Warehouses that bring goods to their pickers need a robot that drives under a standing rack, lifts it and carries it to a picking station. Aisles are narrow, so the robot must turn on the spot under its load while the rack keeps its heading. People work nearby, and dust and small goods fall from the racks.

It runs indoors on dry, flat concrete. It finds its way by codes on the floor and reads a code under the middle of each rack. The racks are 1,000 mm square, with 40 mm legs at the corners and a flat underside 340 mm above the floor. The charging dock gives 48 V and 30 A through contacts centred 103 mm above the floor.

The maker is a small integrator with machining, sheet-metal and assembly shops. Its suppliers offer castings, mouldings, formed plastics, extrusions, gears, electronics and catalogue drives.

| Need | Target or limit |
|---|---|
| Yearly volume | 300 |
| Payload with rack | 600 kg, its centre up to 1.2 m high and 75 mm off the middle |
| Gap under a standing rack | at least 20 mm |
| Legs off the floor when carried | at least 25 mm |
| Width | at most 800 mm |
| Gap to the legs when turning | at least 50 mm |
| Speed | 1.8 m/s empty, 1.5 m/s loaded |
| Loaded start | 0.5 m/s² |
| Loaded stop from 1.5 m/s | within 1.5 m |
| Lifting time | at most 5 s |
| Quarter turn between rack and robot | at most 2.5 s |
| Floor out of flat under any wheel | 5 mm |
| Mass | at most 180 kg |
| Work on one charge | 8 h |
| Safety | ISO 3691-4, ISO 13854 |

# The design

**What the rack asks of the robot**

The payload weighs 600 × 9.81 = 5,886 N. With the parts that rise under it, the lift must raise 6,200 N. I plan for a robot of 144 kg, so 744 kg moves in all. The hard case is a stop at 1.0 m/s² with the load high and 75 mm ahead.

**Decisions**

1. **Turn the rack on a disc.** Four omnidirectional wheels could also hold the rack's heading. Each would then carry 744 × 9.81 / 4 = 1,825 N on one small roller at a time, and would need its own drive. I choose two plain drive wheels on the robot's centre line across, with a driven disc above them. The robot then turns about the rack's middle.

2. **Let the payload press on the drive wheels.** Drive wheels sprung from a rigid frame would need 744 / 0.30 = 2,480 N between them for that stop, at a friction of 0.30. That exceeds the empty robot's 1,413 N and would lift it off its castors. Instead the frame stands on three hinges.
   - Each side rocker has its drive wheel 176 mm ahead of the pin and a castor 194 mm behind.
   - A beam across the nose carries the two front castors.
   - The payload alone puts 5,886 × 347/523 × 194/370 = 2,050 N on the drive wheels, with the levers taken to the castors' swivels. With the robot's own weight and the springs I estimate 3,130 N at rest and 2,520 N in the stop, both with the load centred.
   - The worst front castor sees about 2,280 N of its 2,940 N.

3. **Drive each wheel directly.** A 750 W servo and a 15:1 planetary reducer give 2.4 × 15 × 0.94 = 33.8 N m.
   - Two 190 mm wheels push with 2 × 33.8 / 0.095 = 712 N, or 589 N under a rack, where the drives cap their torque at 28 N m each. Starting takes 744 × 0.5 = 372 N, plus about 146 N of rolling drag at 2 %.
   - At 3,000 rpm the speed is 1.99 m/s.
   - The reducer is rated for 110 N m against a 67 N m peak, and its taper roller bearings carry the wheel.
   - A keyless locking assembly, good for 500 N m, clamps the hub without pressing on those bearings.

4. **Lift at four corners.** A scissor with 300 mm arms, closed to 60 mm, would need 6,200 / 0.204 = 30 kN of thrust to start. One central column would block the view of the rack's code. Four ball screw jacks leave the middle open.
   - In the hard stop, offset and braking add (441 + 642) / 0.28 / 2 = 1,930 N to each front jack's 1,550 N. That makes 3.5 kN of its 5 kN, or 3.7 kN if the load lies toward one corner.
   - One 400 W servo turns all four through 12:1: 1.27 × 12 × 0.63 × 2π / 0.005 = 12 kN.
   - Ball screws run back, so the motor's brake holds the load.
   - Four 20 mm posts in ball bushes share the side load.

5. **Keep the jacks in step without a stiff shaft line.** Mitre gearboxes and shafts join the jacks. Oldham couplings, good for 1 mm of offset, join shafts that have their own bearings. The link shafts between front and rear jacks have none, so preloaded jaw couplings centre them.

6. **Turn the disc on a slewing ring.** Its 200 mm bore leaves the camera's view free. A pinion gives 6:1 and the reducer 30:1, so 1.27 × 180 × 0.85 = 194 N m, which I rate at 190.
   - An evenly loaded rack, 75 mm off the middle, has 600 × (1² + 1²) / 12 + 600 × 0.075² = 103 kg m². A quarter turn in 2.5 s peaks at 72 degrees/s and takes 103 × 4 × 1.571 / 2.5² = 104 N m plus friction.
   - The reducer's 64 N m peak puts 64 / 0.025 / cos 20° = 2.7 kN on its shaft, which is rated for 4 kN.
   - Nothing wired turns with the disc, so there is no slip ring.

7. **Spend the height carefully.** The jacks stand 130 mm up. Jack, collar, gap and flange take 110, the platform 15, the ring 34, the adapter 12, the disc 8 and the mat 3: 312 mm. A 60 mm stroke takes the top to 372 mm.

8. **Weld the frame, then face it.** Bolted profiles would leave every gearbox seat to be shimmed. Laser-cut S235 plates make a closed frame: a 5 mm base, 8 mm rails and 6 mm webs. Four struts and three gearbox pads carry 2 mm of stock and are faced to one plane after welding.

9. **Stop before touching, and on touch.** A laser scanner looks forward through a slit 168 mm above the floor. Backward the robot only creeps at 0.1 m/s. I estimate that a touch stops it in 13 mm, and the rear contact edge gives 18 mm. Stop buttons, contact edges and scanner feed a safety controller that brakes the robot and then cuts power.

**Bought units**

Servos, reducers, jacks, couplings, slewing ring, castors, bushes, battery, drives, scanner, cameras and controllers are catalogue items.

**Power and cables**

- A 48 V, 30 Ah pack feeds two twin-axis drives through a 40 A fuse and two contactors. Both wheels at rated power take 37 A. The charging port's contacts meet the dock's at 103 mm and take its 30 A.
- Motor cables are tied or clipped to bars between the jacks. The platform's cables take the lift's stroke in loops between clips.
- A cover over the main board sheds what falls past the disc. Dust on the camera well's glass and the drives' plugs is still to be tested, and wiping or covers set by it.

**How the pieces are made**

- Frame, decks and brackets: laser-cut steel, bent where needed. Pin seats are bored through both walls after welding, so they line up.
- Disc, adapter and platform: aluminium tooling plate, laser-cut and drilled. The platform's seats are milled in one set-up.
- Hubs, pins, bosses, flanges and shafts: turned.
- Pinion: hobbed and case-hardened.
- Shells: 4 mm ABS, vacuum formed and trimmed on a router. Their sides lean 3.5 degrees and their ends 5, so they leave the tool.
- Wheel arches and skirts: routed ABS plate.
- Treads: polyurethane poured round the rims.

**Order of assembly**

1. Weld, face, bore and coat the frame and rockers.
2. Fit the charging port, rockers, pins, springs and rear deck, then the castors.
3. Fit reducers and motors through the base plate's middle window, then the wheels from outside.
4. Lower each pair of jacks on its link shaft, then the gearboxes and lift drive.
5. Fit guides, electronics and battery, and lay most of the harnesses.
6. Build the platform with ring and turning drive on the bench, then bolt it to the jacks.
7. Lay the battery's main leads, the drives' supply and the platform's cables.
8. Fit disc and bumpers, connect the contact edges, test the stop circuits, then lower the shells.

For service the shells lift off over the disc. With the rear shell and two straps off, the battery slides out backward. A latching button frees the wheel brakes for pushing.

**Check against the brief**

| Need | Verdict |
|---|---|
| 300 a year | Processes suit it; not costed |
| 600 kg payload | Met by calculation for the jacks, 3.7 of 5 kN, and the front castors, 2,280 of 2,940 N; the slewing ring's moment rating is still to be confirmed, and the stresses and fatigue of struts, arms and welds to be worked out |
| Gap under rack | Met: 340 − 312 = 28 mm |
| Legs off floor | Met: 372 − 340 = 32 mm |
| Width | Met: 706 mm over the contact edges, about 5 mm more at one lead |
| Gap when turning | Met: the tail's corners sweep a radius of 574 mm and the legs stand at 650, which leaves 76 mm |
| Speed | Met: 1.99 m/s available |
| Loaded start | To be tested, also with the castors turned across: 589 N under the torque cap, against 518 N at 2 % drag but 591 N at 3 %, where the cap would have to rise |
| Loaded stop | To be tested: braking takes 1.13 m at 1.0 m/s² |
| Lifting time | Met: 60 mm at 20 mm/s takes 3 s |
| Quarter turn | Met by calculation for an evenly loaded rack, if friction stays under 85 N m; one loaded at its edges has yet to be calculated |
| Uneven floor | Met: 9 mm at the drive wheels, 10 mm at the rear castors, 6 mm at the front castors |
| Mass | Met: 144 kg planned; the parts add up to an estimated 158 kg, which adds 2 % to the driving forces |
| 8 h | Not shown: 1,440 Wh allows 180 W on average. The 24 V gear takes up to 4.4 × 24 = 106 W, and a full rack at 1.5 m/s takes 146 × 1.5 = 219 W at the wheels. The buyer must give the duty cycle, and the pack be sized to it |
| Safety standards | Not met yet: the disc's slot, unwatched turns and lowering, and the front stop button; the rest is to be tested |

**What I accept, and what stays open**

- The hard stop needs a friction of 0.30, or 0.37 with the load ahead. A dusty floor may not give it. The stop must be measured on one before release, and the scanner's field set to it. Beyond 1.5 m, treads or springs must change.
- A load 75 mm aft tips the frame back at about 1.0 m/s². Peak motor torque could exceed that, so the drives keep to their 0.5 m/s² ramp. Under a rack their current limit also caps forward torque at 28 N m a wheel, which gives 2 × 28 / 0.095 = 589 N and at most 0.79 m/s².
- The raised disc leaves a 60 mm slot, and its rim passes the roof at 6 mm. The lift therefore runs only at rest under a rack. A hand still fits in there, so a skirt hung from the disc's rim must close the slot. The lowered disc clears the battery by only 301 − 275 = 26 mm, so the skirt must fold, and its folds have to be worked out.
- With the torque capped, 589 − 146 = 443 N is left to push the 75 mm front castors over a lip. With the load ahead they carry 5,886 × 251/523 = 2,825 N of it, so from rest under a rack they climb less than 0.5 mm. The buyer must be asked how high the floor's joints stand, and larger castors or a higher cap chosen to suit.
- The front stop button lies almost flush, so fingers press it rather than a palm. It must stand proud, and the shell's way past it has to be worked out.
- Contact edges are only 10 mm deep at the nose and sides. In a quarter turn the tail's corners reach 0.574 × 1.26 = 0.72 m/s, too fast for any edge, so further scanners must watch the sides and tail, and their places have to be worked out. Under the rack the tail passes the legs at 76 mm, and lowering closes 32 mm below them; ISO 13854 asks for 120 mm for a foot and 50 mm for toes. The same scanners must halt both moves. The model that follows has no further scanners, skirt or proud button yet, and these three hold up its release.

design.py (build123d, millimetres) builds the pieces and their assembly, and ends with product, the parts list, where each made piece names the folder of its shop programs. Its other words: bodies: what moves as one, the first standing still; joins: how the copies of a body hold; joints: a tree, each at 0 in the pose drawn; stops: copies that meet at the end of a range; couples: gears, screws, belts and cables; rolls: how it runs on the floor; springs: their two ends; order: each copy with the way it comes from, and how far; show: about six seconds of the product at work; along: threaded on before the wire is fixed; carries: the load of its use; yearly: how many are made in a year; spec: the ratings, loads, sizes and flows of such a product; drives: what moves each axis; tools: tool points with their payload; harnesses: wires and cables with their ends, holds and runs, cut to length. Part 1 of 4:

FILE: design.py
import functools
import math

from build123d import *


# The nose is +x, the left side +y; the origin lies on the floor under the disc's centre.

# ---- Shells
BELT_Z, HEM_Z, ROOF_Z, WALL = 58, 54, 301, 4
HALF_W, NOSE_X, TAIL_X = 334, 448, 460  # at the belt line
SIDE_DRAFT, END_DRAFT, EDGE_R = 3.5, 5, 14
SWEEP_X, SWEEP_Y = 250, 75  # each end sweeps back round this upright
NOSE = dict(reach=NOSE_X, crease=322, slope=26, shoulder=40, cheek=9, corner=65)
TAIL = dict(reach=TAIL_X, crease=382, slope=25, shoulder=35, cheek=4, corner=45)
FACET = ((200, 320, ROOF_Z), (285, 270, ROOF_Z), (350, 325, 230))
SEAM_X, SEAM_GAP, OPENING_D = -141, 2, 588
ROOF_SCREW_R, ROOF_SCREW_ANGLES = 309, (35, 105, 135)
ROUTER_R, SLIT_R = 3, 4.5  # corners of the trimmed openings
SLIT_Z, SLIT_W, SLIT_H, LINER_T = 168, 460, 10, 1
WINDOW_Z, WINDOW_W, WINDOW_H = 110, 52, 44
LIGHT_Z, LIGHT_W, LIGHT_H = 77, 262, 8
LIGHT_PLAY = 0.5  # the guide lies on its slot's lower edge, with room above for the sheet's scatter
LIGHT_SLOT_Z, LIGHT_SLOT_H = LIGHT_Z + LIGHT_PLAY / 2, LIGHT_H + LIGHT_PLAY
STOP_Y, STOP_Z, STOP_OPENING = 156, 113, 48
PANEL_X, PANEL_WINDOW, PANEL_SIZE, PANEL_SCREWS, PANEL_T = 352, (40, 62), (57, 84), (47, 72), 2
PANEL_LEG_Y, PANEL_FOOT_X, PANEL_FOOT_W, PANEL_FEET = -44, (314, 348), 19, ((321, -56), (341, -56))
TAIL_Z, TAIL_STOP_Y, PORT_W, PORT_H = 220, -250, 40, 70
TAIL_LIFT = 48  # the rear shell rises so far to clear the bumper, then draws back over the stop button
HEM_SCREW_ALONG, HEM_SCREW_Z = 175, 80

# ---- Trims and bumpers
TRIM_T, TRIM_Z, TRIM_TOP, TRIM_EDGE_R = 15, 22, 70, 5
ARCH_R, ARCH_TOP, ARCH_END_X, ARCH_LIP, SKIRT_END_X, SKIRT_TOP = 108, 229, 257, 11, -315, 66
ARCH_BACK = SEAM_X - ARCH_LIP  # the lip covers the seam
ARCH = [(ARCH_BACK, TRIM_Z), (ARCH_END_X, TRIM_Z), (ARCH_END_X, TRIM_TOP), (168, TRIM_TOP, 100), (66, ARCH_TOP, 100), (ARCH_BACK, ARCH_TOP)]
ARCH_STEP, ARCH_STEP_X, ARCH_STEP_R, ARCH_COVE = 7, 32, 5, 4
ARCH_LAP, TRIM_PILOT = 4, 11
ARCH_SCREWS = ((-126, 64), (-120, 205), (20, 214), (130, 64), (240, 62))
SKIRT_X = (SKIRT_END_X + ARCH_BACK - SEAM_GAP / 2) / 2
SKIRT = [(side * (SKIRT_X - SKIRT_END_X), z) for side, z in ((-1, TRIM_Z), (1, TRIM_Z), (1, SKIRT_TOP), (-1, SKIRT_TOP))]
SKIRT_SCREWS = ((SKIRT_X - 65, 60), (SKIRT_X + 65, 60))
BUMPER_GAP, BUMPER_T, BUMPER_Z, BUMPER_H, BUMPER_R = 3, 6, 19, 50, 2
FRONT_BUMPER, REAR_BUMPER = (NOSE, 280), ({**TAIL, "reach": TAIL_X + 6}, 322)  # the line that each follows, and where it begins
STRIP_T, STRIP_H, STRIP_R, STRIP_SHORT = 10, 20, 8, 6
STRIP_Z = BUMPER_Z + STRIP_H / 2
CUSHION_T, CUSHION_CORNER = 30, 60  # across the tail the contact edge is a deep hollow profile that gives 18 mm
REAR_CUSHION = {**TAIL, "reach": REAR_BUMPER[0]["reach"] + CUSHION_T - STRIP_T, "corner": CUSHION_CORNER}
BUMPER_SCREW_ALONG, BUMPER_SCREW_BACK = 16, 12

# ---- Disc
TOP_Z, DISC_D, DISC_HOLE, DISC_T, MAT_T, MAT_MARGIN = 312, 576, 146, 8, 3, 2.5
DISC_SCREW_R, DISC_ANGLE, DISC_WASHER_D, DISC_WASHER_T = 238, -18, 25, 6
DISC_Z = TOP_Z - MAT_T - DISC_T
ADAPTER_D, ADAPTER_T = 510, 12
ADAPTER_Z = DISC_Z - ADAPTER_T

# ---- Wheels
WHEEL_D, WHEEL_W, WHEEL_Y, RIM_D, RIM_BORE = 190, 45, 295, 156, 140
AXLE_Z, WHEEL_ANGLE = WHEEL_D / 2, 25
WEB_AT, RIM_WEB, WHEEL_BOLT_R = 20, 6, 48
RIM_BREAK = 0.5  # on the edges that the tread leaves bare
HUB_D, HUB_T, SPIGOT_D, AXLE_D, LOCK_D, LOCK_L, LOCK_SCREW_R, LOCK_SCREWS, LOCK_GRIP = 120, 14, 68, 30, 55, 20, 21.5, 8, 0.04
# The locking assembly lies in the hub's barrel and flange: its 95 MPa stress them to 220 MPa and swell the spigot by 0.05.
HUB_BACK, BARREL_D, LOCK_AT, SPIGOT_PLAY = -2, 80, 2, 0.1

# ---- Frame
BASE_Z, BASE_T, BASE_BREAK = 25, 5, 0.3
FLOOR_Z = BASE_Z + BASE_T
RAIL_Y, RAIL_T, RAIL_TOP, RAIL_BACK = 274, 8, 142, -404
RAIL_OUT = RAIL_Y + RAIL_T
WEB_X, WEB_T, WEB_TOP, WEB_SILL = 99, 6, 127, 55
SEAT_Z, SEAT_STOCK = 130, 2  # struts and gearbox pads are faced to this one plane on the welded frame
STRUT_Y, STRUT_W, STRUT_T, STRUT_BEND = (48, 242), 70, 10, 16
DECK_BACK, RIB_X, DECK_T, PAD_T, SWIVEL_Z = 225, 305, 8, 10, 86  # the front castors swivel under the ends of rib and rails
REAR_DECK_X, REAR_DECK_Y, REAR_DECK_T, DECK_LUG_X = (-420, -195), 306, 5, (-388, -215)
REAR_DECK_TOP = RAIL_TOP + REAR_DECK_T
LUG_L, LUG_W, LUG_T, LUG_HOLE = 30, 22, 10, 16
LUG_Z = FLOOR_Z + LUG_HOLE
LEAD_NOTCH = (-285, -245), HALF_W - 24  # the rear contact edge's lead comes up here
CASTOR_H, CASTOR_D, CASTOR_TRAIL, CASTOR_HOLES = 110, 75, 22, (56, 84)
FRONT_CASTOR, REAR_CASTOR, CASTOR_ROOM = (347, 235), (-370, 170), 142
DECK_TOP = CASTOR_H + PAD_T
DECK_Z = DECK_TOP - DECK_T

# ---- Side rockers: one a side, with its drive wheel ahead of the hinge and its castor behind.
# The frame stands on these two hinges and on the front rocker's, so an uneven floor changes no wheel's load.
# With 600 kg, 1.2 m high, the drive wheels bear 3130 N, and 2520 N in a stop at 1.0 m/s2: that takes a friction of 0.30, or 0.37 if the load lies 75 mm ahead.
# That load tips the frame backward at 1.7 m/s2, or at 1.0 if it lies 75 mm aft.
HINGE_X, HINGE_Z, PIN_D, PIN_PLAY, BUSH_D, BUSH_FLANGE, ARM_T, SWING = -176, 74, 25, 0.07, 28, 1.5, 20, 3
END_PLAY, PIN_SCREW_R, ARM_HEAD, ARM_SINK, ARM_HEEL = 0.25, 17.5, 51, 7, 50
BOSS_D, BOSS_L, BOSS_SEAT, BOSS_PRESS, COLLAR_D, COLLAR_L = 38, 75, 42, 0.06, 48, 4
SHIM_T = 1  # picked from 0.2 to 2 to suit the welded fork
ARM_OUT = RAIL_Y - END_PLAY - BUSH_FLANGE
ARM_Y, ARM_IN, BOSS_IN = ARM_OUT - ARM_T / 2, ARM_OUT - ARM_T, ARM_OUT - BOSS_L
FORK_IN = BOSS_IN - BUSH_FLANGE - END_PLAY - SHIM_T
SPRING_AT, SEAT_T = (HINGE_X - 100, 224), 3
SPRING_D, SPRING_WIRE, SPRING_FREE, SPRING_COILS = 38, 5, 91, 6  # each adds 185 N on its drive wheel
SPRING_Z = FLOOR_Z + SEAT_T
SPRING_L = CASTOR_H - SEAT_T - SPRING_Z
BUFFER_H, DROOP_X, BUMP_X, BUMP_Y = 15, HINGE_X - 85, HINGE_X - 125, 238

# ---- Front rocker: a beam across the nose, hinged between the deck's rib and a yoke, shares the load between both castors.
# Each bears 2280 N at most, of the 2940 N that it is rated for. The beam's heels meet the yoke's legs at the ends of its swing.
BEAM_X, BEAM_SWING, BEAM_BOSS_D, BEAM_BOSS_L = 330, 1.5, 40, 50
BEAM_BOSS_X = RIB_X + SHIM_T + END_PLAY + BUSH_FLANGE
YOKE_X, YOKE_Y, YOKE_TOP, YOKE_BEND = BEAM_BOSS_X + BEAM_BOSS_L + BUSH_FLANGE + END_PLAY + RAIL_T, 130, 72, 12

# ---- Motors and gearboxes
SERVO_750 = dict(size=80, length=135, pilot=70, circle=90, screw=5, shaft=19)
SERVO_400 = dict(size=60, length=125, pilot=50, circle=70, screw=4, shaft=14)
MOTOR_FLANGE, BRAKE_L, ENCODER_L, MOTOR_SHAFT_L, OUTLET = 8, 28, 22, 28, 12
REDUCER_L, REDUCER_SIZE, REDUCER_PILOT, REDUCER_CIRCLE = 89, 90, 80, 100
TURN_REDUCER_L, TURN_SIZE, TURN_PILOT, TURN_CIRCLE, TURN_SHAFT, TURN_KEY_W, TURN_KEY_TOP = 70, 70, 60, 80, 20, 6, 12.5
BOX, BOX_HOLES, BOX_SINK, LIFT_INPUT = 60, 46, 9, 50
SUN_D, SUN_L, LIFT_GEAR_D = 12, 45, 34

# ---- Lift
STROKE, OVERRUN, LEAD, WORM_RATIO, LIFT_RATIO = 60, 2, 5, 4, 3
JACK_X, JACK_Y, JACK_H, JACK_COLLAR, WORM_OFFSET, WORM_L = 140, 170, 60, 16, 25, 53
JACK_HOLES, JACK_FOOT, JACK_PASSAGE = [(x, y) for x in (-22, 22) for y in (-22, 39)], (-30, 46), 26
TIE_BAR_X, TIE_BAR_Y, TIE_PITCH = JACK_X + JACK_HOLES[0][0], JACK_Y + JACK_HOLES[0][1], 14
SHAFT_D, SHAFT_PLAY, SHAFT_GAP, KEY_W, KEY_L, KEY_TOP = 14, 0.03, 13, 5, 16, 9
SHAFT_Z, SHAFT_Y, CROSS_X = SEAT_Z + JACK_H / 2, JACK_Y + WORM_OFFSET, RIB_X - BOX / 2
BOX_SHAFT = CROSS_X - JACK_X - WORM_L - SHAFT_GAP
LINK_L, CROSS_L = 2 * (JACK_X - WORM_L - SHAFT_GAP), 2 * (SHAFT_Y - BOX_SHAFT - SHAFT_GAP)
KEY_BACK, COUPLING_D, COUPLING_HUB, TONGUE_W, TONGUE_H = 10, 32, 18.5, 8, 4.5
JAW_D, JAW_ROOT, JAW_PLAY, SPIDER_ARM, SPIDER_PRELOAD = 30, 16, 1, 6, 0.2
LINK_KEYS, CROSS_KEYS = (KEY_BACK - LINK_L / 2, LINK_L / 2 - KEY_BACK), (KEY_BACK - CROSS_L / 2, 0, CROSS_L / 2 - KEY_BACK)
PLATFORM_Z, PLATFORM_T = 240, 15
PLATFORM_TOP = PLATFORM_Z + PLATFORM_T
FLANGE_Z, FLANGE_D, FLANGE_T, FLANGE_SCREW_R = SEAT_Z + JACK_H + JACK_COLLAR + OVERRUN, 52, 10, 20
JACK_STUD, LOCK_NUT_ROOM = 45, 26
FLANGE_BORE, FLANGE_BREAK = 13, 0.3  # ISO 273 fine, for the ball screw's M12 end
GUIDE_Y, POST_D, GUIDE_D, GUIDE_PILOT, GUIDE_FLANGE, GUIDE_CIRCLE, POST_SEAT = 102, 20, 32, 8, 8, 43, 5
POST_SEAT_D = POST_D + 1  # each post is clamped where its bush puts it
POST_Z = SEAT_Z - GUIDE_PILOT - STROKE - OVERRUN
POST_L, STOP_WASHER_T = PLATFORM_Z + POST_SEAT - POST_Z, 6
LIMIT_Y, LIMIT_Z, LIMIT_PLAY, LIMIT_SCREWS, FLAG_X, FLAG_H = -64, 144, 3, ((-74, 118), (-54, 118)), -112, 12
LIMIT_SPOTS = ((LIMIT_Y, LIMIT_Z), (LIMIT_Y, LIMIT_Z + FLAG_H + STROKE))  # the flag's lower edge trips the first, its upper edge the second
FLAG_SCREWS = ((-128, -44), (-128, -62))

# ---- Turntable
MODULE, RING_TEETH, PINION_TEETH, BACKLASH, TURN_RATIO, DRIVE_RATIO = 2.5, 120, 20, 0.15, 30, 15
PINION_X = -MODULE * (RING_TEETH + PINION_TEETH) / 2
RING_BORE, RACE_D, RING_H, INNER_BOLT_R, OUTER_BOLT_R = 200, 244, 28, 110, 134
PINION_Z, PINION_HUB_D, PINION_HUB_L, PINION_W, PINION_RECESS = PLATFORM_TOP + 3, 34, 4, 25, 6
PINION_RECESS_D, DOWEL_D, DOWEL_L = 27, 6, 20
DOWEL_HOLE, DOWEL_SLOT_L = 6.1, 9  # the slewing ring carries both dowels: a hole in the platform places it, a slot toward that hole clocks it
WELL_D, WELL_H, WELL_FLANGE_D, WELL_FLANGE_T, WELL_SCREW_R = 154, 22, 196, 4, 88
GLASS_D, GLASS_T, GLASS_CLEAR, GLASS_SEAT = 145, 3, 138, -2
GUARD_H, GUARD_FOOT, GUARD_GAP, GUARD_SCREWS = 30, 5, 3, ((-172, 42), (-172, -42))
ZERO_ANGLE, ZERO_R, ZERO_BOARD, ZERO_HOLES, ZERO_POST = 100, 87, (18, 48), ((0, -19), (0, 19)), 25

# ---- Electrical gear
BOARD_T, SHEET_T, PLATE_T, BRACKET_T = 1.6, 2, 3, 4
CLINCH_HOLE, GROMMET_HOLE = {3: 4.2, 4: 5.4}, 20
BRIDGE_TOP, BRIDGE_X, BRIDGE_FOOT, BRIDGE_W, CAMERA_HOLES = 160, 60, 88, 62, ((26.5, 14), (-26.5, -14))
BRIDGE_SCREWS = [(x, y) for x in (-78, 78) for y in (-20, 20)]
TRAY_POST, TRAY_POSTS = 80, [(x, side * y) for x, y in ((232, 170), (297, 56)) for side in (-1, 1)]
TRAY_Z = DECK_TOP + TRAY_POST
TRAY_TOP = TRAY_Z + SHEET_T
SCANNER, SCANNER_BODY, SCAN_PLANE = (80, 80, 95), 50, 67  # it hangs head down, its beam in the middle of the slit
SCANNER_BACK, SCANNER_TOP = 335, SLIT_Z + SCAN_PLANE
SCANNER_HOLES, SCANNER_FEET, SCANNER_PLAY = ((-27, -14), (27, -14)), ((294, -42), (294, 42)), 3
COMPUTER_AT, COMPUTER = (280, 112), (110, 96, 42)
SAFETY_AT, SAFETY = (270, 230), (100, 66, 36)
SPEAKER_AT, SPEAKER = (302, -232), (60, 50, 24)
CONVERTER_AT, CONVERTER = (-278, -268), (70, 56, 28)
RESISTOR_AT, RESISTOR = (205, 305), (70, 32, 24)
PRECHARGE_AT, PRECHARGE = (-272, 204), (40, 22, 16)
MAIN_BOARD_AT, MAIN_BOARD, MAIN_HOLES, MAIN_POST = (265, -110), (120, 90), (110, 80), 8
COVER_POST, COVER_T, COVER_EAVE, COVER_LIP = 20, 1, 11, 7
COVER_Z = TRAY_TOP + MAIN_POST + BOARD_T + COVER_POST
CLIP_T, CLIP_W, CLIP_REACH, CLIP_TOP, MOTOR_CLIP, SENSOR_CLIP = 1.2, 10, 8, 2.6, 10, 3
PLATFORM_CLIPS, BAR_CLIPS = ((-124, 57), (10, 120)), ((-33, 14), (33, 14))  # the screws of the P-clips on both sides of the lift
LAMP_BOARD, LAMP_HOLES, LAMP_POST = (240, 20), ((-110, 0), (0, 0), (110, 0)), 30
LAMP_PLUG_Y = -55
GROMMET_AT = (LAMP_PLUG_Y, LIGHT_Z)
FRONT_PANEL_X, FRONT_PANEL_Y, FRONT_FOOT_SCREWS = 391, (-130, 174), ((407, -90), (407, 34), (407, 124))
TAIL_STOP_X, PORT_X, TAIL_PANEL_W, TAIL_FOOT_SCREWS, PORT_SCREW, RELEASE_H = -418, -400, 70, ((-18, -18), (-18, 18)), 27, 25
TAIL_MIDDLE = TAIL_Z - REAR_DECK_TOP
PORT_Z = FLOOR_Z + TAIL_MIDDLE  # under the deck, so that the battery slides out over it
SENSOR_HOLES = ((-16, 0), (16, 0))
DRIVE_Z, DRIVE, DRIVE_SCREWS = 210, (160, 90, 36), (176, 60)
DRIVE_PLATE_W, DRIVE_PLATE_Z, DRIVE_PLATE_SCREWS = 210, 118, [(x, 131) for x in (-90, -68, 68, 90)]
FINGER_ROOM, FINGER_NOTCH = 29, 144  # ISO 13854 asks for 25 under the disc's rim
BATTERY_X, BATTERY, STRAP_Y, STRAP_W, STRAP_FOOT, STRAP_LIP = -302, (164, 380, 128), 130, 25, 22, 25
STRAP_SCREW_X = BATTERY[0] / 2 + 15
POWER_Y, FUSE_X, CONTACTOR_X, STUD_X, STUD_Z, LINK_T = 252, -355, (-305, -255), 11, 52, 2
FUSE_SCREWS, CONTACTOR_SCREWS, RETURN_STUD, POWER_FOOT = ((-14, 15), (14, 15)), ((0, -27), (0, 27)), (0, 30), 5.5
PLUGS = {"SB50 2": (35.5, 16, 15), "XT90 2": (21, 10, 10), "MR60 3": (19, 8, 8), "MR30 3": (11.7, 5.5, 6), "RJ45": (13.5, 13, 13),
         "USB-A": (16, 8, 12), "USB-C": (12, 6.5, 6.5), "Mini-Fit 2x1": (9.6, 5.4, 9), "Micro-Fit 2x1": (6.9, 3.9, 6),
         **{f"Micro-Fit 2x{n}": (3 * n + 0.9, 6.9, 6) for n in (2, 3, 4, 5, 9)}}  # width, height, depth in the socket
X, Y, Z = Vector(1, 0, 0), Vector(0, 1, 0), Vector(0, 0, 1)
SOCKETS = {  # plug, mouth, way out, row
    "Servo drive": {"wheel motor": ("MR60 3", (14, -15, 36), Z, X), "wheel encoder": ("Micro-Fit 2x5", (-14, -15, 36), Z, X),
                    "motor": ("MR30 3", (-56, 0, 36), Z, X), "encoder": ("Micro-Fit 2x5", (-36, 10, 36), Z, X),
                    "switch 1": ("Micro-Fit 2x2", (42, -15, 36), Z, X), "switch 2": ("Micro-Fit 2x2", (42, 10, 36), Z, X),
                    "supply": ("XT90 2", (-80, -5, 20), -X, Y), "bus": ("Micro-Fit 2x2", (-80, 18, 20), -X, Y), "resistor": ("Mini-Fit 2x1", (80, -32, 16), X, Y),
                    "safety 1": ("Micro-Fit 2x5", (80, 0, 26), X, Y), "safety 2": ("Micro-Fit 2x5", (-80, -32, 20), -X, Y),
                    "supply link 1": ("XT90 2", (-67, -45, 29), -Y, X), "supply link 2": ("XT90 2", (67, -45, 29), -Y, X),
                    "bus link 1": ("Micro-Fit 2x2", (-67, -45, 16), -Y, X), "bus link 2": ("Micro-Fit 2x2", (67, -45, 16), -Y, X)},
    "Battery": {"main": ("SB50 2", (-18, 190, 112), Y, X), "charge": ("XT90 2", (-82, 85, 100), -X, Z), "pilot": ("Micro-Fit 2x1", (-82, -85, 100), -X, Z),
                "auxiliary": ("Mini-Fit 2x1", (-10, -190, 90), -Y, X), "bus": ("Micro-Fit 2x3", (40, -190, 90), -Y, X)},
    "Converter": {"in": ("Mini-Fit 2x1", (-22, 0, 28), Z, X), "out": ("Micro-Fit 2x1", (22, 0, 28), Z, Y)},
    "Computer": {"camera 1": ("USB-A", (-55, -34, 12), -X, Y), "camera 2": ("USB-A", (-55, -34, 28), -X, Y),
                 "supply": ("Micro-Fit 2x2", (-36, -48, 12), -Y, X), "network": ("RJ45", (12, -48, 20), -Y, X),
                 "usb": ("USB-A", (-15, -48, 20), -Y, X), "scanner": ("RJ45", (55, 15, 22), X, Y)},
    "Safety controller": {"stop": ("Micro-Fit 2x2", (50, 2, 20), X, Y), "edge": ("Micro-Fit 2x1", (50, 22, 20), X, Y),
                          "scanner": ("Micro-Fit 2x4", (50, -20, 20), X, Y), "supply": ("Micro-Fit 2x5", (-38, -15, 36), Z, X),
                          "contactors": ("Micro-Fit 2x4", (-50, 20, 28), -X, Y), "left drive": ("Micro-Fit 2x5", (-50, -2, 28), -X, Y),
                          "right side": ("Micro-Fit 2x9", (-50, 14, 15), -X, Y)},
    "Camera": {"usb": ("USB-C", (0, 22, 19), Y, X)},
    "Obstacle sensor": {"plug": ("Micro-Fit 2x2", (0, 0, 0), -Z, X)},
}
CUT = Mode.SUBTRACT


# ======== Drawing helpers
def sin(angle):
    return math.sin(math.radians(angle))


def cos(angle):
    return math.cos(math.radians(angle))


def tan(angle):
    return math.tan(math.radians(angle))


def circle(radius, count, start=0, centre=(0, 0)):
    return [(centre[0] + radius * cos(start + 360 * k / count), centre[1] + radius * sin(start + 360 * k / count)) for k in range(count)]


def corners(length, width, centre=(0, 0)):
    return [(centre[0] + i * length / 2, centre[1] + j * width / 2) for i in (1, -1) for j in (1, -1)]


def shifted(points, centre):
    return [(centre[0] + x, centre[1] + y) for x, y in points]


def both_sides(*points):
    return [(x, side * y) for x, y in points for side in (1, -1)]


def ears(size, centre=(0, 0)):
    return shifted([(side * (size[0] / 2 + 7), 0) for side in (-1, 1)], centre)


def outline(points):
    """A face from corners (u, v) or (u, v, radius)."""
    plain = [p[:2] for p in points]
    if sum(a[0] * b[1] - a[1] * b[0] for a, b in zip(plain, plain[1:] + plain[:1])) < 0:
        plain.reverse()
    with BuildSketch() as sketch:
        Polygon(*plain, align=None)
        for u, v, radius in (p for p in points if len(p) > 2):
            fillet(sketch.vertices().sort_by_distance((u, v, 0))[0], radius)
    return sketch.face()


def rod(d, start, end, at=((0, 0),), axis="Z", mode=Mode.ADD):
    """Cylinders along an axis; "at" gives the other two coordinates in the order x, y, z."""
    mid = (start + end) / 2
    spots = [{"X": (mid, u, v), "Y": (u, mid, v), "Z": (u, v, mid)}[axis] for u, v in at]
    with Locations(*spots):
        Cylinder(d / 2, abs(end - start), rotation={"X": (0, 90, 0), "Y": (90, 0, 0), "Z": (0, 0, 0)}[axis], mode=mode)


def bore(d, start, end, at=((0, 0),), axis="Z"):
    rod(d, start, end, at, axis, CUT)


def countersink(d, top, at=((0, 0),)):
    """For an ISO 10642 head."""
    with Locations(*[(x, y, top) for x, y in at]):
        Cone(0.4 * d, 1.12 * d, 0.72 * d, align=(Align.CENTER, Align.CENTER, Align.MAX), mode=CUT)


def block(xs, ys, zs, radius=0, axis=Axis.Z, mode=Mode.ADD):
    spans = [sorted(span) for span in (xs, ys, zs)]
    solid = Solid.make_box(*(b - a for a, b in spans), Plane(tuple(a for a, b in spans)))
    add(solid.fillet(radius, solid.edges().filter_by(axis)) if radius else solid, mode=mode)


def about(size, middle=0):
    return middle - size / 2, middle + size / 2


def turned(points):
    """Revolves corners (radius, z) about z."""
    revolve(Plane.XZ * outline(points), Axis.Z)


def folded(path, thickness, ys, radius=None, frame=Location()):
    """Sheet with square bends. The path (x, z) runs along one face, with the metal on its left."""
    radius = radius or thickness
    ways = [(Vector(*b) - Vector(*a)).normalized() for a, b in zip(path, path[1:])]
    near, far = [], []
    for point, before, after in zip(path, ways[:1] + ways, ways + ways[-1:]):
        turn = round(before.cross(after).Z)
        other = Vector(*point) + Z.cross(before + after if turn else after) * thickness
        near.append((*point, radius + thickness * (turn > 0)) if turn else point)
        far.append((other.X, other.Y, radius + thickness * (turn < 0)) if turn else (other.X, other.Y))
    extrude(frame * (Plane.XZ.offset(-ys[0]) * outline(near + far[::-1])), ys[1] - ys[0], dir=frame.y_axis.direction)


def gear_face(teeth):
    """Involute spur teeth, 20 degrees, with a tooth on +x."""
    pitch = MODULE * teeth / 2
    base, root, tip = pitch * cos(20), pitch - 1.25 * MODULE, pitch + MODULE
    start = max(base, root)

    def flank(r, tooth, side):
        roll = math.acos(base / max(r, base))
        half = (math.pi * MODULE / 2 - BACKLASH) / (2 * pitch) + tan(20) - math.radians(20) - math.tan(roll) + roll
        return Vector(r, 0).rotate(Axis.Z, 360 * tooth / teeth + side * math.degrees(half))

    edges = []
    for k in range(teeth):
        for side in (-1, 1):
            edges.append(Edge.make_three_point_arc(*(flank(r, k, side) for r in (start, (start + tip) / 2, tip))))
            if root < base:
                edges.append(Edge.make_line(flank(root, k, side), flank(base, k, side)))
        edges += [Edge.make_line(flank(tip, k, -1), flank(tip, k, 1)), Edge.make_line(flank(root, k, 1), flank(root, k + 1, -1))]
    return Face(Wire(edges))


def place(at, z=Z, x=None):
    """A place with its z along the given way."""
    return Plane(at, x_dir=x or (X if abs(Vector(z).X) < 1e-9 else Z.cross(Vector(z))), z_dir=z).location


# ======== The skin
def leaning(at, heading, lean, inset):
    normal = Vector(cos(heading) * cos(lean), sin(heading) * cos(lean), sin(lean))
    return Plane(Vector(at) - normal * inset, z_dir=normal)


def end_body(inset, reach, crease, slope, shoulder, cheek, corner):
    """Half of the body, from the middle to the end at +x."""
    foot = reach + BELT_Z * tan(END_DRAFT) - inset / cos(END_DRAFT)
    ridge = (crease - 40, ROOF_Z + 40 * tan(slope) - inset / cos(slope))
    rise = (ridge[1] - (foot - ridge[0]) * tan(slope)) / (1 - tan(END_DRAFT) * tan(slope))
    beyond = Plane.XZ * outline([(600, 0), (foot, 0), (foot - rise * tan(END_DRAFT), rise, shoulder - inset), ridge, (600, ridge[1])])
    with BuildPart() as body:
        block((0, 550), about(720), (FLOOR_Z, ROOF_Z - inset))
        for side in (1, -1):
            on_cheek = (SWEEP_X + (reach - SWEEP_X) * cos(cheek), side * (SWEEP_Y + (reach - SWEEP_X) * sin(cheek)), BELT_Z)
            split(bisect_by=leaning((0, side * HALF_W, BELT_Z), side * 90, SIDE_DRAFT, inset), keep=Keep.BOTTOM)
            split(bisect_by=leaning(on_cheek, side * cheek, END_DRAFT, inset), keep=Keep.BOTTOM)
        fillet([e for e in body.edges() if e.center().X > crease and abs(e.center().Y) > 300 and e.bounding_box().size.Z > 200], corner - inset)
        extrude(beyond, SWEEP_Y, both=True, mode=CUT)
        for side in (1, -1):
            start, upright = beyond.moved(Pos(0, side * SWEEP_Y)), Axis((SWEEP_X, side * SWEEP_Y, 0), (0, 0, side))
            revolve(start, upright, cheek, mode=CUT)
            extrude(start.rotate(upright, cheek), 300, dir=(-sin(cheek), side * cos(cheek), 0), mode=CUT)
    return body.part


def creases(body):
    faces = {}
    for face in body.faces():
        for edge in face.edges():
            faces.setdefault(edge, []).append(face)
    return [e for e, pair in faces.items() if (e @ 0.5).Z > HEM_Z and pair[0].normal_at(e @ 0.5).get_angle(pair[-1].normal_at(e @ 0.5)) > 3]


@functools.cache
def skin(inset):
    """The outer body; with the wall as inset, the room inside, which is the forming tool."""
    with BuildPart() as body:
        add([end_body(inset, **NOSE), end_body(inset, **TAIL).rotate(Axis.Z, 180)])
        for side in (1, -1):
            a, b, c = (Vector(x, side * y, z) for x, y, z in FACET)
            normal = (b - a).cross(c - a).normalized() * side
            split(bisect_by=Plane(a - normal * inset, z_dir=normal), keep=Keep.BOTTOM)
        fillet(creases(body.part), EDGE_R - inset)
    return body.part


def end_plan(end, grow, start):
    """Corners of the belt line round one end, from x = start."""
    radius = end["reach"] - SWEEP_X + grow
    kink, width = SWEEP_Y + radius * tan(end["cheek"] / 2), HALF_W + grow
    half = [(end["reach"] + grow, kink, radius), (end["reach"] + grow - (width - kink) * tan(end["cheek"]), width, end["corner"] + grow), (start, width)]
    return [(x, -y, *r) for x, y, *r in half[::-1]] + half


def cheek_place(end, side, grow, along, z):
    """On the belt line's plan, with x outward and z up."""
    return Location((SWEEP_X, side * SWEEP_Y, z), (0, 0, side * end["cheek"])) * Pos(end["reach"] - SWEEP_X + grow, side * along)


def bumper_fixings(end, start):
    """Places on a bumper rail's inner face, z outward and y up: two on the cheeks, then two on the sides."""
    cheeks = [cheek_place(end, side, BUMPER_GAP, BUMPER_SCREW_ALONG, LUG_Z) * place((0, 0, 0), X) for side in (1, -1)]
    return cheeks + [place((start + BUMPER_SCREW_BACK, side * (HALF_W + BUMPER_GAP), LUG_Z), Y * side, X * -side) for side in (1, -1)]


def flank_place(side):
    """On the shell's side: x forward, z outward, and y up on the right side, down on the left."""
    return place((0, side * (HALF_W + BELT_Z * tan(SIDE_DRAFT)), 0), (0, side * cos(SIDE_DRAFT), sin(SIDE_DRAFT)))


def on_flank(points, side):
    return [(x, -side * z, *r) for x, z, *r in points]


PANEL_AT = place((PANEL_X, 0, ROOF_Z - (PANEL_X - NOSE["crease"]) * tan(NOSE["slope"])), (sin(NOSE["slope"]), 0, cos(NOSE["slope"])), (cos(NOSE["slope"]), 0, -sin(NOSE["slope"])))
PANEL = PANEL_AT * Pos(0, 0, -WALL - PANEL_T)
PANEL_BUTTONS, PANEL_USB, PANEL_LAN, PANEL_EARS = ((-9, 17), (10, 17)), (-12, -14), (8, -14), ((0, -12), (0, 12))
ROOF_SCREWS = both_sides(*[(ROOF_SCREW_R * cos(a), ROOF_SCREW_R * sin(a)) for a in ROOF_SCREW_ANGLES])
SHELL_LUGS = [Rot(0, 0, 180) * cheek_place(TAIL, side, -WALL / cos(END_DRAFT), HEM_SCREW_ALONG, 0) for side in (-1, 1)]
LUG_FACE = place(((BELT_Z - HEM_SCREW_Z) * tan(END_DRAFT), 0, HEM_SCREW_Z), (cos(END_DRAFT), 0, sin(END_DRAFT)))
HEM_HOLES = [tuple((at * LUG_FACE * Pos(0, 0, WALL / 2)).position)[1:] for at in SHELL_LUGS]


@functools.cache
def formed_shell():
    with BuildPart() as shell:
        add(skin(0))
        add(skin(WALL), mode=CUT)
        split(bisect_by=Plane.XY.offset(HEM_Z))
        bore(OPENING_D, ROOF_Z - 20, TOP_Z)
        bore(4.5, ROOF_Z - 10, TOP_Z, ROOF_SCREWS)
        countersink(4, ROOF_Z, ROOF_SCREWS)
    return shell.part


def trim_holes(points):
    with Locations(*[flank_place(side) * Pos(*p) for side in (1, -1) for p in on_flank(points, side)]):
        Cylinder(2, 4 * WALL, mode=CUT)


def make_front_shell():
    with BuildPart() as shell:
        add(formed_shell())
        split(bisect_by=Plane.YZ.offset(SEAM_X + SEAM_GAP / 2))
        with BuildSketch(Plane(flank_place(1)), Plane(flank_place(-1))):
            SlotCenterPoint((0, 0), (0, AXLE_Z), 2 * (ARCH_R + ARCH_LAP))
        extrude(amount=2 * WALL, both=True, mode=CUT)
        for z, width, height, radius in ((SLIT_Z, SLIT_W, SLIT_H, SLIT_R), (WINDOW_Z, WINDOW_W, WINDOW_H, ROUTER_R), (LIGHT_SLOT_Z, LIGHT_W, LIGHT_SLOT_H, ROUTER_R)):
            block((380, 470), about(width), about(height, z), radius, Axis.X, CUT)
        bore(STOP_OPENING, 380, 470, [(STOP_Y, STOP_Z)], "X")
        with BuildSketch(Plane(PANEL_AT)):
            RectangleRounded(*PANEL_WINDOW, ROUTER_R)
            with Locations(*corners(*PANEL_SCREWS)):
                Circle(1.7)
        extrude(amount=2 * WALL, both=True, mode=CUT)
        trim_holes(ARCH_SCREWS)
    return shell.part


def make_rear_shell():
    with BuildPart() as shell:
        add(formed_shell())
        split(bisect_by=Plane.YZ.offset(SEAM_X - SEAM_GAP / 2), keep=Keep.BOTTOM)
        block((-470, -400), about(PORT_W + 4), about(PORT_H + 4, PORT_Z), ROUTER_R, Axis.X, CUT)  # charging port
        with BuildSketch(Plane.YZ.offset(-470)):  # stop button and brake release
            SlotCenterPoint((TAIL_STOP_Y, TAIL_Z - TAIL_LIFT / 2), (TAIL_STOP_Y, TAIL_Z), STOP_OPENING)
        extrude(amount=70, mode=CUT)
        bore(6, -470, -400, HEM_HOLES, "X")
        trim_holes(SKIRT_SCREWS)
    return shell.part


def make_right_arch():
    with BuildPart() as arch:
        extrude(outline(ARCH), TRIM_T)
        fillet([e for e in arch.edges().group_by(Axis.Z)[-1] if e.bounding_box().min.Y > TRIM_Z + 1], TRIM_EDGE_R)
        with BuildSketch():
            SlotCenterPoint((0, 0), (0, AXLE_Z), 2 * ARCH_R)
        extrude(amount=TRIM_T, mode=CUT)
        for front, floor in ((ARCH_STEP_X, ARCH_STEP), (SEAM_X, 0)):
            block((ARCH_BACK - 20, front), (ARCH_TOP - ARCH_STEP, ARCH_TOP + 20), (floor, TRIM_T), ARCH_STEP_R, mode=CUT)
        fillet([e for e in arch.edges().filter_by_position(Axis.Z, *about(0.1, ARCH_STEP)) if SEAM_X + 1 < e.center().X and ARCH_TOP - 10 < e.center().Y < ARCH_TOP - 3], ARCH_COVE)
        bore(2.8, 0, TRIM_PILOT, ARCH_SCREWS)
    return arch.part


def make_left_arch():
    with BuildPart() as arch:
        add(make_right_arch())
        mirror(about=Plane.XZ, mode=Mode.REPLACE)
    return arch.part


def make_skirt():
    with BuildPart() as skirt:
        extrude(outline(SKIRT), TRIM_T)
        fillet(skirt.edges().group_by(Axis.Z)[-1].sort_by(Axis.Y)[-1], TRIM_EDGE_R)
        bore(2.8, 0, TRIM_PILOT, shifted(SKIRT_SCREWS, (-SKIRT_X, 0)))
    return skirt.part


def make_bumper_rail(end, start):
    with BuildPart() as rail:
        band = outline(end_plan(end, BUMPER_GAP + BUMPER_T, start) + end_plan(end, BUMPER_GAP, start)[::-1])
        extrude(Pos(0, 0, BUMPER_Z) * band, BUMPER_H)
        fillet([e for e in rail.edges().filter_by(Plane.XY) if e.center().X > start + 1], BUMPER_R)
        for k, fixing in enumerate(bumper_fixings(end, start)):
            with Locations(fixing):
                bore(6.6, -1, BUMPER_T + 1)
                if k > 1:
                    countersink(6, BUMPER_T)
    return rail.part


def make_front_rail():
    return make_bumper_rail(*FRONT_BUMPER)


def make_rear_rail():
    return make_bumper_rail(*REAR_BUMPER)


def make_contact_edge(end, start, face):
    """One sealed switching profile from end to end, below the rail's screws."""
    back = BUMPER_GAP + BUMPER_T
    with BuildPart() as edge:
        extrude(Pos(0, 0, STRIP_Z) * outline(end_plan(face, back + STRIP_T, start + STRIP_SHORT)), STRIP_H / 2, both=True)
        fillet([e for e in edge.edges().filter_by(Plane.XY) if e.center().X > start + STRIP_SHORT + 1], STRIP_R)
        extrude(outline(end_plan(end, back, start - 1)), TRIM_TOP, mode=CUT)
    return edge.part


def nose_insert(z, width, height, sunk, depth):
    """A flat strip that follows the nose in a slot at height z."""
    grow = -(z + height / 2 - BELT_Z) * tan(END_DRAFT) - sunk
    with BuildPart() as strip:
        extrude(outline(end_plan(NOSE, grow, 0) + end_plan(NOSE, grow - depth, 0)[::-1]), height)
        block((380, 470), about(width), (0, height), mode=Mode.INTERSECT)
    return strip.part


def make_slit_liner():
    """One on each edge of the slit; the scanner looks out between them."""
    return nose_insert(SLIT_Z, SLIT_W - 2 * SLIT_R, LINER_T, 0.5, 9)


def make_light_guide():
    return nose_insert(LIGHT_Z, LIGHT_W - 2 * ROUTER_R, LIGHT_H, -1, 8)


def make_service_panel():
    """It stands on the tray by a leg, so that no lead hangs on the shell."""
    stub, across = 4 * PANEL_T, Rot(0, 0, 90)
    leg = [tuple((PANEL * Pos(x, 0, -stub)).position)[::2] for x in about(PANEL_SIZE[0])] + [(x, TRAY_TOP + stub) for x in PANEL_FOOT_X[::-1]]
    with BuildPart() as panel:
        folded([(PANEL_LEG_Y, -stub), (PANEL_LEG_Y, 0), (PANEL_SIZE[1] / 2, 0)], PANEL_T, about(PANEL_SIZE[0]), frame=PANEL * across)
        fillet(panel.edges().group_by(Axis.Y)[-1].sort_by(SortBy.LENGTH)[:2], 3)
        extrude(Plane.XZ.offset(-PANEL_LEG_Y) * outline(leg), PANEL_T, dir=-Y)
        folded([(PANEL_LEG_Y - PANEL_FOOT_W, TRAY_TOP), (PANEL_LEG_Y, TRAY_TOP), (PANEL_LEG_Y, TRAY_TOP + stub)], PANEL_T, [-x for x in PANEL_FOOT_X[::-1]], frame=across)
        bore(4.5, TRAY_TOP, TRAY_TOP + PANEL_T, PANEL_FEET)
        with Locations(PANEL):
            for (x, y), length, width in ((PANEL_USB, 7, 14), (PANEL_LAN, 15, 15)):
                block(about(length, x), about(width, y), (0, PANEL_T), 1, mode=CUT)
            bore(12.2, 0, PANEL_T, PANEL_BUTTONS)
            bore(3.4, 0, PANEL_T, shifted(PANEL_EARS, PANEL_USB) + shifted(PANEL_EARS, PANEL_LAN))
            bore(CLINCH_HOLE[3], 0, PANEL_T, corners(*PANEL_SCREWS))
    return panel.part


# ======== Disc and turntable
def make_disc():
    with BuildPart() as disc:
        rod(DISC_D, 0, DISC_T)
        bore(DISC_HOLE, 0, DISC_T)
        bore(9, 0, DISC_T, circle(DISC_SCREW_R, 8))
        bore(DISC_WASHER_D + 0.5, DISC_T + MAT_T - DISC_WASHER_T, DISC_T, circle(DISC_SCREW_R, 8))
        bore(8.1, 0, DISC_T, circle(ZERO_R, 1, ZERO_ANGLE))  # zero magnet
    return disc.part


def make_mat():
    with BuildPart() as mat:
        rod(DISC_D - 2 * MAT_MARGIN, 0, MAT_T)
        bore(DISC_HOLE + 2 * MAT_MARGIN, 0, MAT_T)
        bore(DISC_WASHER_D + 1, 0, MAT_T, circle(DISC_SCREW_R, 8))
    return mat.part


def make_disc_washer():
    with BuildPart() as washer:
        rod(DISC_WASHER_D, 0, DISC_WASHER_T)
        chamfer(washer.edges().sort_by(Axis.Z)[-1], 1)
        bore(9, 0, DISC_WASHER_T)
        countersink(8, DISC_WASHER_T)
    return washer.part


def make_adapter():
    window = outline([(152, -42, 12), (202, -64, 12), (216, 0, 150), (202, 64, 12), (152, 42, 12)])
    with BuildPart() as adapter:
        rod(ADAPTER_D, 0, ADAPTER_T)
        bore(RACE_D - 4, 0, ADAPTER_T)
        extrude([Rot(0, 0, 45 * k + 22.5) * window for k in range(8)], ADAPTER_T, mode=CUT)
        bore(8, 0, ADAPTER_T, circle(DISC_SCREW_R, 8))
        bore(9, 0, ADAPTER_T, circle(OUTER_BOLT_R, 12))
        countersink(8, ADAPTER_T, circle(OUTER_BOLT_R, 12))
    return adapter.part


JACKS, GUIDES = corners(2 * JACK_X, 2 * JACK_Y), corners(2 * JACK_X, 2 * GUIDE_Y)
FLANGE_SCREWS = [p for jack in JACKS for p in circle(FLANGE_SCREW_R, 3, 0, jack)]
TURN_HOLES, RING_DOWELS = circle(TURN_CIRCLE / 2, 4, 45), circle(INNER_BOLT_R, 2, 90)
TURN_SCREWS = shifted(TURN_HOLES, (PINION_X, 0))
ZERO_AT = Rot(0, 0, ZERO_ANGLE) * Pos(ZERO_R, 0, PLATFORM_TOP)
ZERO_POSTS = [tuple((ZERO_AT * Pos(*p)).position)[:2] for p in ZERO_HOLES]


def dowel_slot():
    with BuildSketch() as slot:
        with Locations(RING_DOWELS[1]):
            SlotOverall(DOWEL_SLOT_L, DOWEL_HOLE, 90)
    return slot.face()


def make_platform():
    x, y = JACK_X + 28, JACK_Y + 28
    half = [(x - 35, 40, 20), (x, 75, 20), (x, y, 27), (x - 56, y, 27), (x - 56, 150, 20), (x - 80, 128, 20), (80 - x, 128, 20), (56 - x, 150, 20),
            (56 - x, y, 27), (-x, y, 27), (-x, 60, 10), (PINION_X - 15, 39, 10), (PINION_X - 39, 39, 10)]
    with BuildPart() as platform:
        extrude(outline(half + [(u, -v, r) for u, v, r in half[::-1]]), PLATFORM_T)
        bore(WELL_D, 0, PLATFORM_T)
        bore(TURN_PILOT, 0, PLATFORM_T, [(PINION_X, 0)])
        bore(5.5, 0, PLATFORM_T, TURN_SCREWS)
        countersink(5, PLATFORM_T, TURN_SCREWS)
        bore(8, 0, PLATFORM_T, circle(INNER_BOLT_R, 12, 15))
        bore(6.6, 0, PLATFORM_T, FLANGE_SCREWS)
        bore(9, 0, PLATFORM_T, GUIDES)
        bore(POST_SEAT_D, 0, POST_SEAT, GUIDES)
        bore(LOCK_NUT_ROOM, 0, PLATFORM_T, JACKS)
        bore(DOWEL_HOLE, 0, PLATFORM_T, RING_DOWELS[:1])
        extrude(dowel_slot(), PLATFORM_T, mode=CUT)
        bore(4, 0, PLATFORM_T, circle(WELL_SCREW_R, 4, 45) + list(FLAG_SCREWS + GUARD_SCREWS + PLATFORM_CLIPS))
        bore(3, 0, PLATFORM_T, ZERO_POSTS)
        bore(14, 0, PLATFORM_T, circle(ZERO_R, 1, ZERO_ANGLE))
    return platform.part


WELL_OUTSIDE = [(WELL_D / 2 - 0.6, WELL_H), (WELL_D / 2 - 0.1, WELL_H - 0.5), (WELL_D / 2 - 0.1, 0), (WELL_FLANGE_D / 2, 0), (WELL_FLANGE_D / 2, -WELL_FLANGE_T)]
WELL_INSIDE = [(DISC_HOLE / 2 + 0.5, WELL_H), (DISC_HOLE / 2, WELL_H - 0.5), (DISC_HOLE / 2, GLASS_SEAT), (GLASS_CLEAR / 2, GLASS_SEAT), (GLASS_CLEAR / 2, -WELL_FLANGE_T)]


def make_camera_well():
    with BuildPart() as well:
        turned(WELL_OUTSIDE + WELL_INSIDE[::-1])
        bore(4.5, -WELL_FLANGE_T, 0, circle(WELL_SCREW_R, 4, 45))
        bore(14, -WELL_FLANGE_T, 0, circle(ZERO_R, 1, ZERO_ANGLE))
    return well.part


def make_pinion():
    top = PINION_HUB_L + PINION_W
    with BuildPart() as pinion:
        rod(PINION_HUB_D, 0, PINION_HUB_L)
        chamfer(pinion.edges().sort_by(Axis.Z)[0], 1)
        extrude(Pos(0, 0, PINION_HUB_L) * gear_face(PINION_TEETH), PINION_W, dir=Z)
        bore(TURN_SHAFT, 0, top)
        bore(PINION_RECESS_D, top - PINION_RECESS, top)
        block((0, TURN_KEY_TOP + 0.3), about(TURN_KEY_W), (0, top), mode=CUT)  # DIN 6885
    return pinion.part


def make_pinion_guard():
    """It closes the nips on both sides of the mesh."""
    half = [(PINION_X + 36, 50), (PINION_X - 6, 50, 8), (PINION_X - 35, 20, 20)]
    with BuildPart() as guard:
        extrude(outline(half + [(x, -y, *r) for x, y, *r in half[::-1]]), GUARD_H)
        for teeth, x in ((PINION_TEETH, PINION_X), (RING_TEETH, 0)):
            bore(MODULE * (teeth + 2) + 2 * GUARD_GAP, 0, GUARD_H, [(x, 0)])
        bore(4.5, 0, GUARD_H, GUARD_SCREWS)
        bore(8, GUARD_FOOT, GUARD_H, GUARD_SCREWS)
    return guard.part


# ======== Wheels
RIM_INSIDE = [(RIM_BORE / 2 + 3 + RIM_BREAK, WHEEL_W), (RIM_BORE / 2 + 3, WHEEL_W - RIM_BREAK), (RIM_BORE / 2 + 3, WHEEL_W - 5),
              (RIM_BORE / 2 + RIM_BREAK, WHEEL_W - 5), (RIM_BORE / 2, WHEEL_W - 5 - RIM_BREAK), (RIM_BORE / 2, WEB_AT + RIM_WEB + 5),
              (RIM_BORE / 2 - 5, WEB_AT + RIM_WEB), (SPIGOT_D / 2 + RIM_BREAK, WEB_AT + RIM_WEB), (SPIGOT_D / 2, WEB_AT + RIM_WEB - RIM_BREAK)]
RIM_BACK = [(RIM_BORE / 2 + RIM_BREAK, 0), (RIM_BORE / 2, RIM_BREAK), (RIM_BORE / 2, WEB_AT - 3), (RIM_BORE / 2 - 3, WEB_AT), (SPIGOT_D / 2 + 1, WEB_AT), (SPIGOT_D / 2, WEB_AT + 1)]
HUB_FACE, SPIGOT_R = WEB_AT + RIM_WEB, (SPIGOT_D - SPIGOT_PLAY) / 2
HUB_OUTSIDE = [(SPIGOT_R - 1, HUB_FACE), (SPIGOT_R, HUB_FACE - 1), (SPIGOT_R, WEB_AT), (HUB_D / 2 - 1, WEB_AT), (HUB_D / 2, WEB_AT - 1)]
HUB_BARREL = [(BARREL_D / 2 - 1, HUB_BACK), (BARREL_D / 2, HUB_BACK + 1), (BARREL_D / 2, WEB_AT - HUB_T), (HUB_D / 2 - 1, WEB_AT - HUB_T), (HUB_D / 2, WEB_AT - HUB_T + 1)]
HUB_INSIDE = [(LOCK_D / 2 + 0.5, HUB_FACE), (LOCK_D / 2, HUB_FACE - 0.5), (LOCK_D / 2, LOCK_AT), (AXLE_D / 2, LOCK_AT), (AXLE_D / 2, HUB_BACK)]


def make_rim():
    with BuildPart() as rim:
        turned([(RIM_D / 2, 0), (RIM_D / 2, WHEEL_W), *RIM_INSIDE, *RIM_BACK[::-1]])
        bore(13, 0, WHEEL_W, circle(WHEEL_BOLT_R, 4))
    return rim.part


def make_tread():
    with BuildPart() as tread:
        turned([(RIM_D / 2, 0), (WHEEL_D / 2, 0, 4), (WHEEL_D / 2, WHEEL_W, 4), (RIM_D / 2, WHEEL_W)])
    return tread.part


def make_hub():
    with BuildPart() as hub:
        turned(HUB_OUTSIDE + HUB_BARREL[::-1] + HUB_INSIDE[::-1])
        bore(12, WEB_AT - HUB_T, WEB_AT, circle(WHEEL_BOLT_R, 4))
    return hub.part


# ======== Main frame and rockers
TAIL_BRACKETS = [Location(at, (0, 0, 180)) for at in ((PORT_X, 0, FLOOR_Z), (TAIL_STOP_X, TAIL_STOP_Y, REAR_DECK_TOP))]
TAIL_FEET = [tuple((at * Pos(*p)).position)[:2] for at in TAIL_BRACKETS for p in TAIL_FOOT_SCREWS]
DECK_SCREWS = both_sides(*[(x, RAIL_OUT + LUG_HOLE) for x in DECK_LUG_X])

STRAP_SCREWS = corners(2 * STRAP_SCREW_X, 2 * STRAP_Y, (BATTERY_X, 0))
POWER_SCREWS = shifted(FUSE_SCREWS, (FUSE_X, POWER_Y)) + [p for x in CONTACTOR_X for p in shifted(CONTACTOR_SCREWS, (x, POWER_Y))] + ears(CONVERTER, CONVERTER_AT) + ears(PRECHARGE, PRECHARGE_AT)
TRAY_SCREWS = ears(COMPUTER, COMPUTER_AT) + ears(SAFETY, SAFETY_AT) + ears(SPEAKER, SPEAKER_AT) + list(PANEL_FEET)
REDUCER_SCREWS = circle(REDUCER_CIRCLE / 2, 4, 45, (0, AXLE_Z))
PIN_SCREWS = circle(PIN_SCREW_R, 2, 0, (HINGE_X, HINGE_Z))
BEAM_PIN_SCREWS = circle(PIN_SCREW_R, 2, 0, (0, HINGE_Z))
PAD_BACK, CASTOR_PLATE = REAR_CASTOR[0] - 40, (78, 106)


def base_plate_blank():
    notch = [(ARCH_R + 2, RAIL_OUT + 6, 5), (-ARCH_R - 2, RAIL_OUT + 6, 5)]
    front, rear = (end_plan(end, 0, ARCH_R + 2) + notch for end, _ in (FRONT_BUMPER, REAR_BUMPER))
    with BuildPart() as plate:
        extrude(outline(front + [(-x, -y, *r) for x, y, *r in rear]), BASE_T)
        block(about(98), about(350), (0, BASE_T), 8, mode=CUT)  # the floor camera's view, and the way in for wheel motors and reducers
        bore(CASTOR_ROOM, 0, BASE_T, both_sides(FRONT_CASTOR, REAR_CASTOR))
        for xs, ys in ((about(32, BEAM_X), about(210)), ((202, 270), about(340)), ((-285, -195), about(330)), ((-355, -305), about(160))):
            block(xs, ys, (0, BASE_T), 15, mode=CUT)
        block(LEAD_NOTCH[0], (-LEAD_NOTCH[1], -HALF_W - 20), (0, BASE_T), 8, mode=CUT)
    return plate.part


def make_base_plate():
    """Hands and leads meet its outline and windows, so these are broken on both faces."""
    with BuildPart() as plate:
        add(base_plate_blank())
        chamfer(plate.edges().filter_by(Plane.XY), BASE_BREAK)
        bore(6, 0, BASE_T, both_sides((DROOP_X, ARM_Y)))
        bore(5, 0, BASE_T, BRIDGE_SCREWS + list(FRONT_FOOT_SCREWS) + TAIL_FEET[:2])
        bore(4, 0, BASE_T, ears(RESISTOR, RESISTOR_AT))
    return plate.part


def make_side_rail():
    foot = FRONT_CASTOR[0] - 65
    nose = [(foot, FLOOR_Z), (foot, SWIVEL_Z - 24, 20), (RIB_X, SWIVEL_Z), (RIB_X, DECK_Z)]
    with BuildPart() as rail:
        extrude(outline([(RAIL_BACK, FLOOR_Z), *nose, (190, DECK_Z, 20), (120, RAIL_TOP, 20), (RAIL_BACK, RAIL_TOP)]), RAIL_T)
        block((135, 215), (54, 90), (0, RAIL_T), 15, mode=CUT)
        block((-385, HINGE_X - 42), (58, 116), (0, RAIL_T), 20, mode=CUT)
        bore(62, 0, RAIL_T, [(0, AXLE_Z)])  # the wheel's shaft swings in it
        bore(12, 0, RAIL_T, REDUCER_SCREWS)  # the reducer's screws pass
        bore(PIN_D, 0, RAIL_T, [(HINGE_X, HINGE_Z)])
        bore(4, 0, RAIL_T, PIN_SCREWS)
        bore(6, 0, RAIL_T, DRIVE_PLATE_SCREWS)
    return rail.part


def make_cross_web(end, screws=()):
    half = [(RAIL_Y, FLOOR_Z), *end, (42, WEB_TOP, 3), (42, WEB_TOP - 16, 8)]
    with BuildPart() as web:
        extrude(outline(half + [(-y, z, *r) for y, z, *r in half[::-1]]), WEB_T)
        for side in (1, -1):
            block((side * 85, side * 175), (66, 104), (0, WEB_T), 15, mode=CUT)
        if screws:
            bore(5, 0, WEB_T, screws)
    return web.part


def make_front_web():
    return make_cross_web([(RAIL_Y, WEB_TOP)])


def make_rear_web():
    """It reaches the side rails under the arms."""
    gate = STRUT_Y[1] + 3
    return make_cross_web([(RAIL_Y, WEB_SILL), (gate, WEB_SILL, 6), (gate, WEB_TOP, 3)], LIMIT_SCREWS)


STRUT_H = SEAT_Z - FLOOR_Z


def strut_blank():
    """Its x runs outward from the robot's middle."""
    height = STRUT_H + SEAT_STOCK
    with BuildPart() as strut:
        folded([(STRUT_Y[1], 0), (STRUT_Y[1], height), (STRUT_Y[0], height), (STRUT_Y[0], 0)], STRUT_T, about(STRUT_W), STRUT_BEND)
        block((STRUT_Y[0], GUIDE_Y), about(36), (14, 52), 8, Axis.X, CUT)
        bore(BOSS_D + 6, JACK_Y, STRUT_Y[1], [(side * (HINGE_X + JACK_X), HINGE_Z - FLOOR_Z) for side in (1, -1)], "X")  # a rocker's boss passes the rear ones
        for d, at in ((JACK_PASSAGE, JACK_Y), (GUIDE_D + 1.5, GUIDE_Y)):
            bore(d, height - STRUT_T, height, [(at, 0)])
    return strut.part


def make_strut():
    with BuildPart() as strut:
        add(strut_blank())
        split(bisect_by=Plane.XY.offset(STRUT_H), keep=Keep.BOTTOM)
        for d, at in ((6, [(JACK_Y + v, u) for u, v in JACK_HOLES]), (5, circle(GUIDE_CIRCLE / 2, 4, 45, (GUIDE_Y, 0)))):
            bore(d, STRUT_H - STRUT_T, STRUT_H, at)
    return strut.part


def make_front_deck():
    with BuildPart() as deck:
        block((DECK_BACK, RIB_X), about(2 * RAIL_OUT), (0, DECK_T), 2)
        bore(7, 0, DECK_T, BOX_SCREWS)  # the pads' taps run out here
        bore(5, 0, DECK_T, TRAY_POSTS + list(SCANNER_FEET))
    return deck.part


def make_deck_rib():
    """It stands between base plate and deck, and takes the front rocker's load out to the side rails."""
    foot = FRONT_CASTOR[1] - 62
    half = [(foot, FLOOR_Z), (foot, SWIVEL_Z - 34, 20), (foot + 34, SWIVEL_Z, 40), (RAIL_Y, SWIVEL_Z), (RAIL_Y, DECK_Z)]
    with BuildPart() as rib:
        extrude(outline(half + [(-y, z, *r) for y, z, *r in half[::-1]]), RAIL_T)
        for side in (1, -1):
            block((side * 40, side * 105), (52, 92), (0, RAIL_T), 15, mode=CUT)
        bore(PIN_D, 0, RAIL_T, [(0, HINGE_Z)])
    return rib.part


def make_yoke():
    half = [(YOKE_Y + 1, FLOOR_Z), (YOKE_Y + 1, YOKE_TOP), (42, YOKE_TOP, 20), (18, HINGE_Z + 25, 20)]
    with BuildPart() as yoke:
        folded([(RIB_X, -YOKE_Y), (YOKE_X, -YOKE_Y), (YOKE_X, YOKE_Y), (RIB_X, YOKE_Y)], RAIL_T, (FLOOR_Z, DECK_Z), YOKE_BEND, Rot(90, 0, 0))
        extrude(Plane.YZ * outline(half + [(-y, z, *r) for y, z, *r in half[::-1]]), YOKE_X + 1, mode=Mode.INTERSECT)
        bore(PIN_D, YOKE_X - RAIL_T, YOKE_X, [(0, HINGE_Z)], "X")
        bore(4, YOKE_X - RAIL_T, YOKE_X, BEAM_PIN_SCREWS, "X")
    return yoke.part


def make_beam():
    """Its ends lie on the castors' pads."""
    heel, pad, tip = YOKE_TOP + YOKE_Y * tan(BEAM_SWING), FRONT_CASTOR[1] - CASTOR_PLATE[1] / 2, FRONT_CASTOR[1] + 30
    lower = [(20, HINGE_Z - 31, 40), (YOKE_Y - 18, heel, 10), (YOKE_Y + 8, heel, 10), (pad, CASTOR_H + 2), (pad, DECK_TOP), (tip, DECK_TOP)]
    half = lower + [(tip, DECK_TOP + 8, 4), (pad + 4, DECK_TOP + 28, 40), (50, HINGE_Z + 31, 100)]
    with BuildPart() as beam:
        extrude(outline(half + [(-y, z, *r) for y, z, *r in half[::-1]]), ARM_T)
        bore(BEAM_BOSS_D + 0.2, 0, ARM_T, [(0, HINGE_Z)])
        bore(12, 0, ARM_T, [(side * (FRONT_CASTOR[1] - CASTOR_HOLES[1] / 2), DECK_TOP - 2) for side in (1, -1)])  # room for a castor bolt's tip
    return beam.part


def make_beam_pad():
    with BuildPart() as pad:
        block(*map(about, CASTOR_PLATE), (0, PAD_T), 8)
        bore(8, 0, PAD_T, corners(*CASTOR_HOLES))
    return pad.part
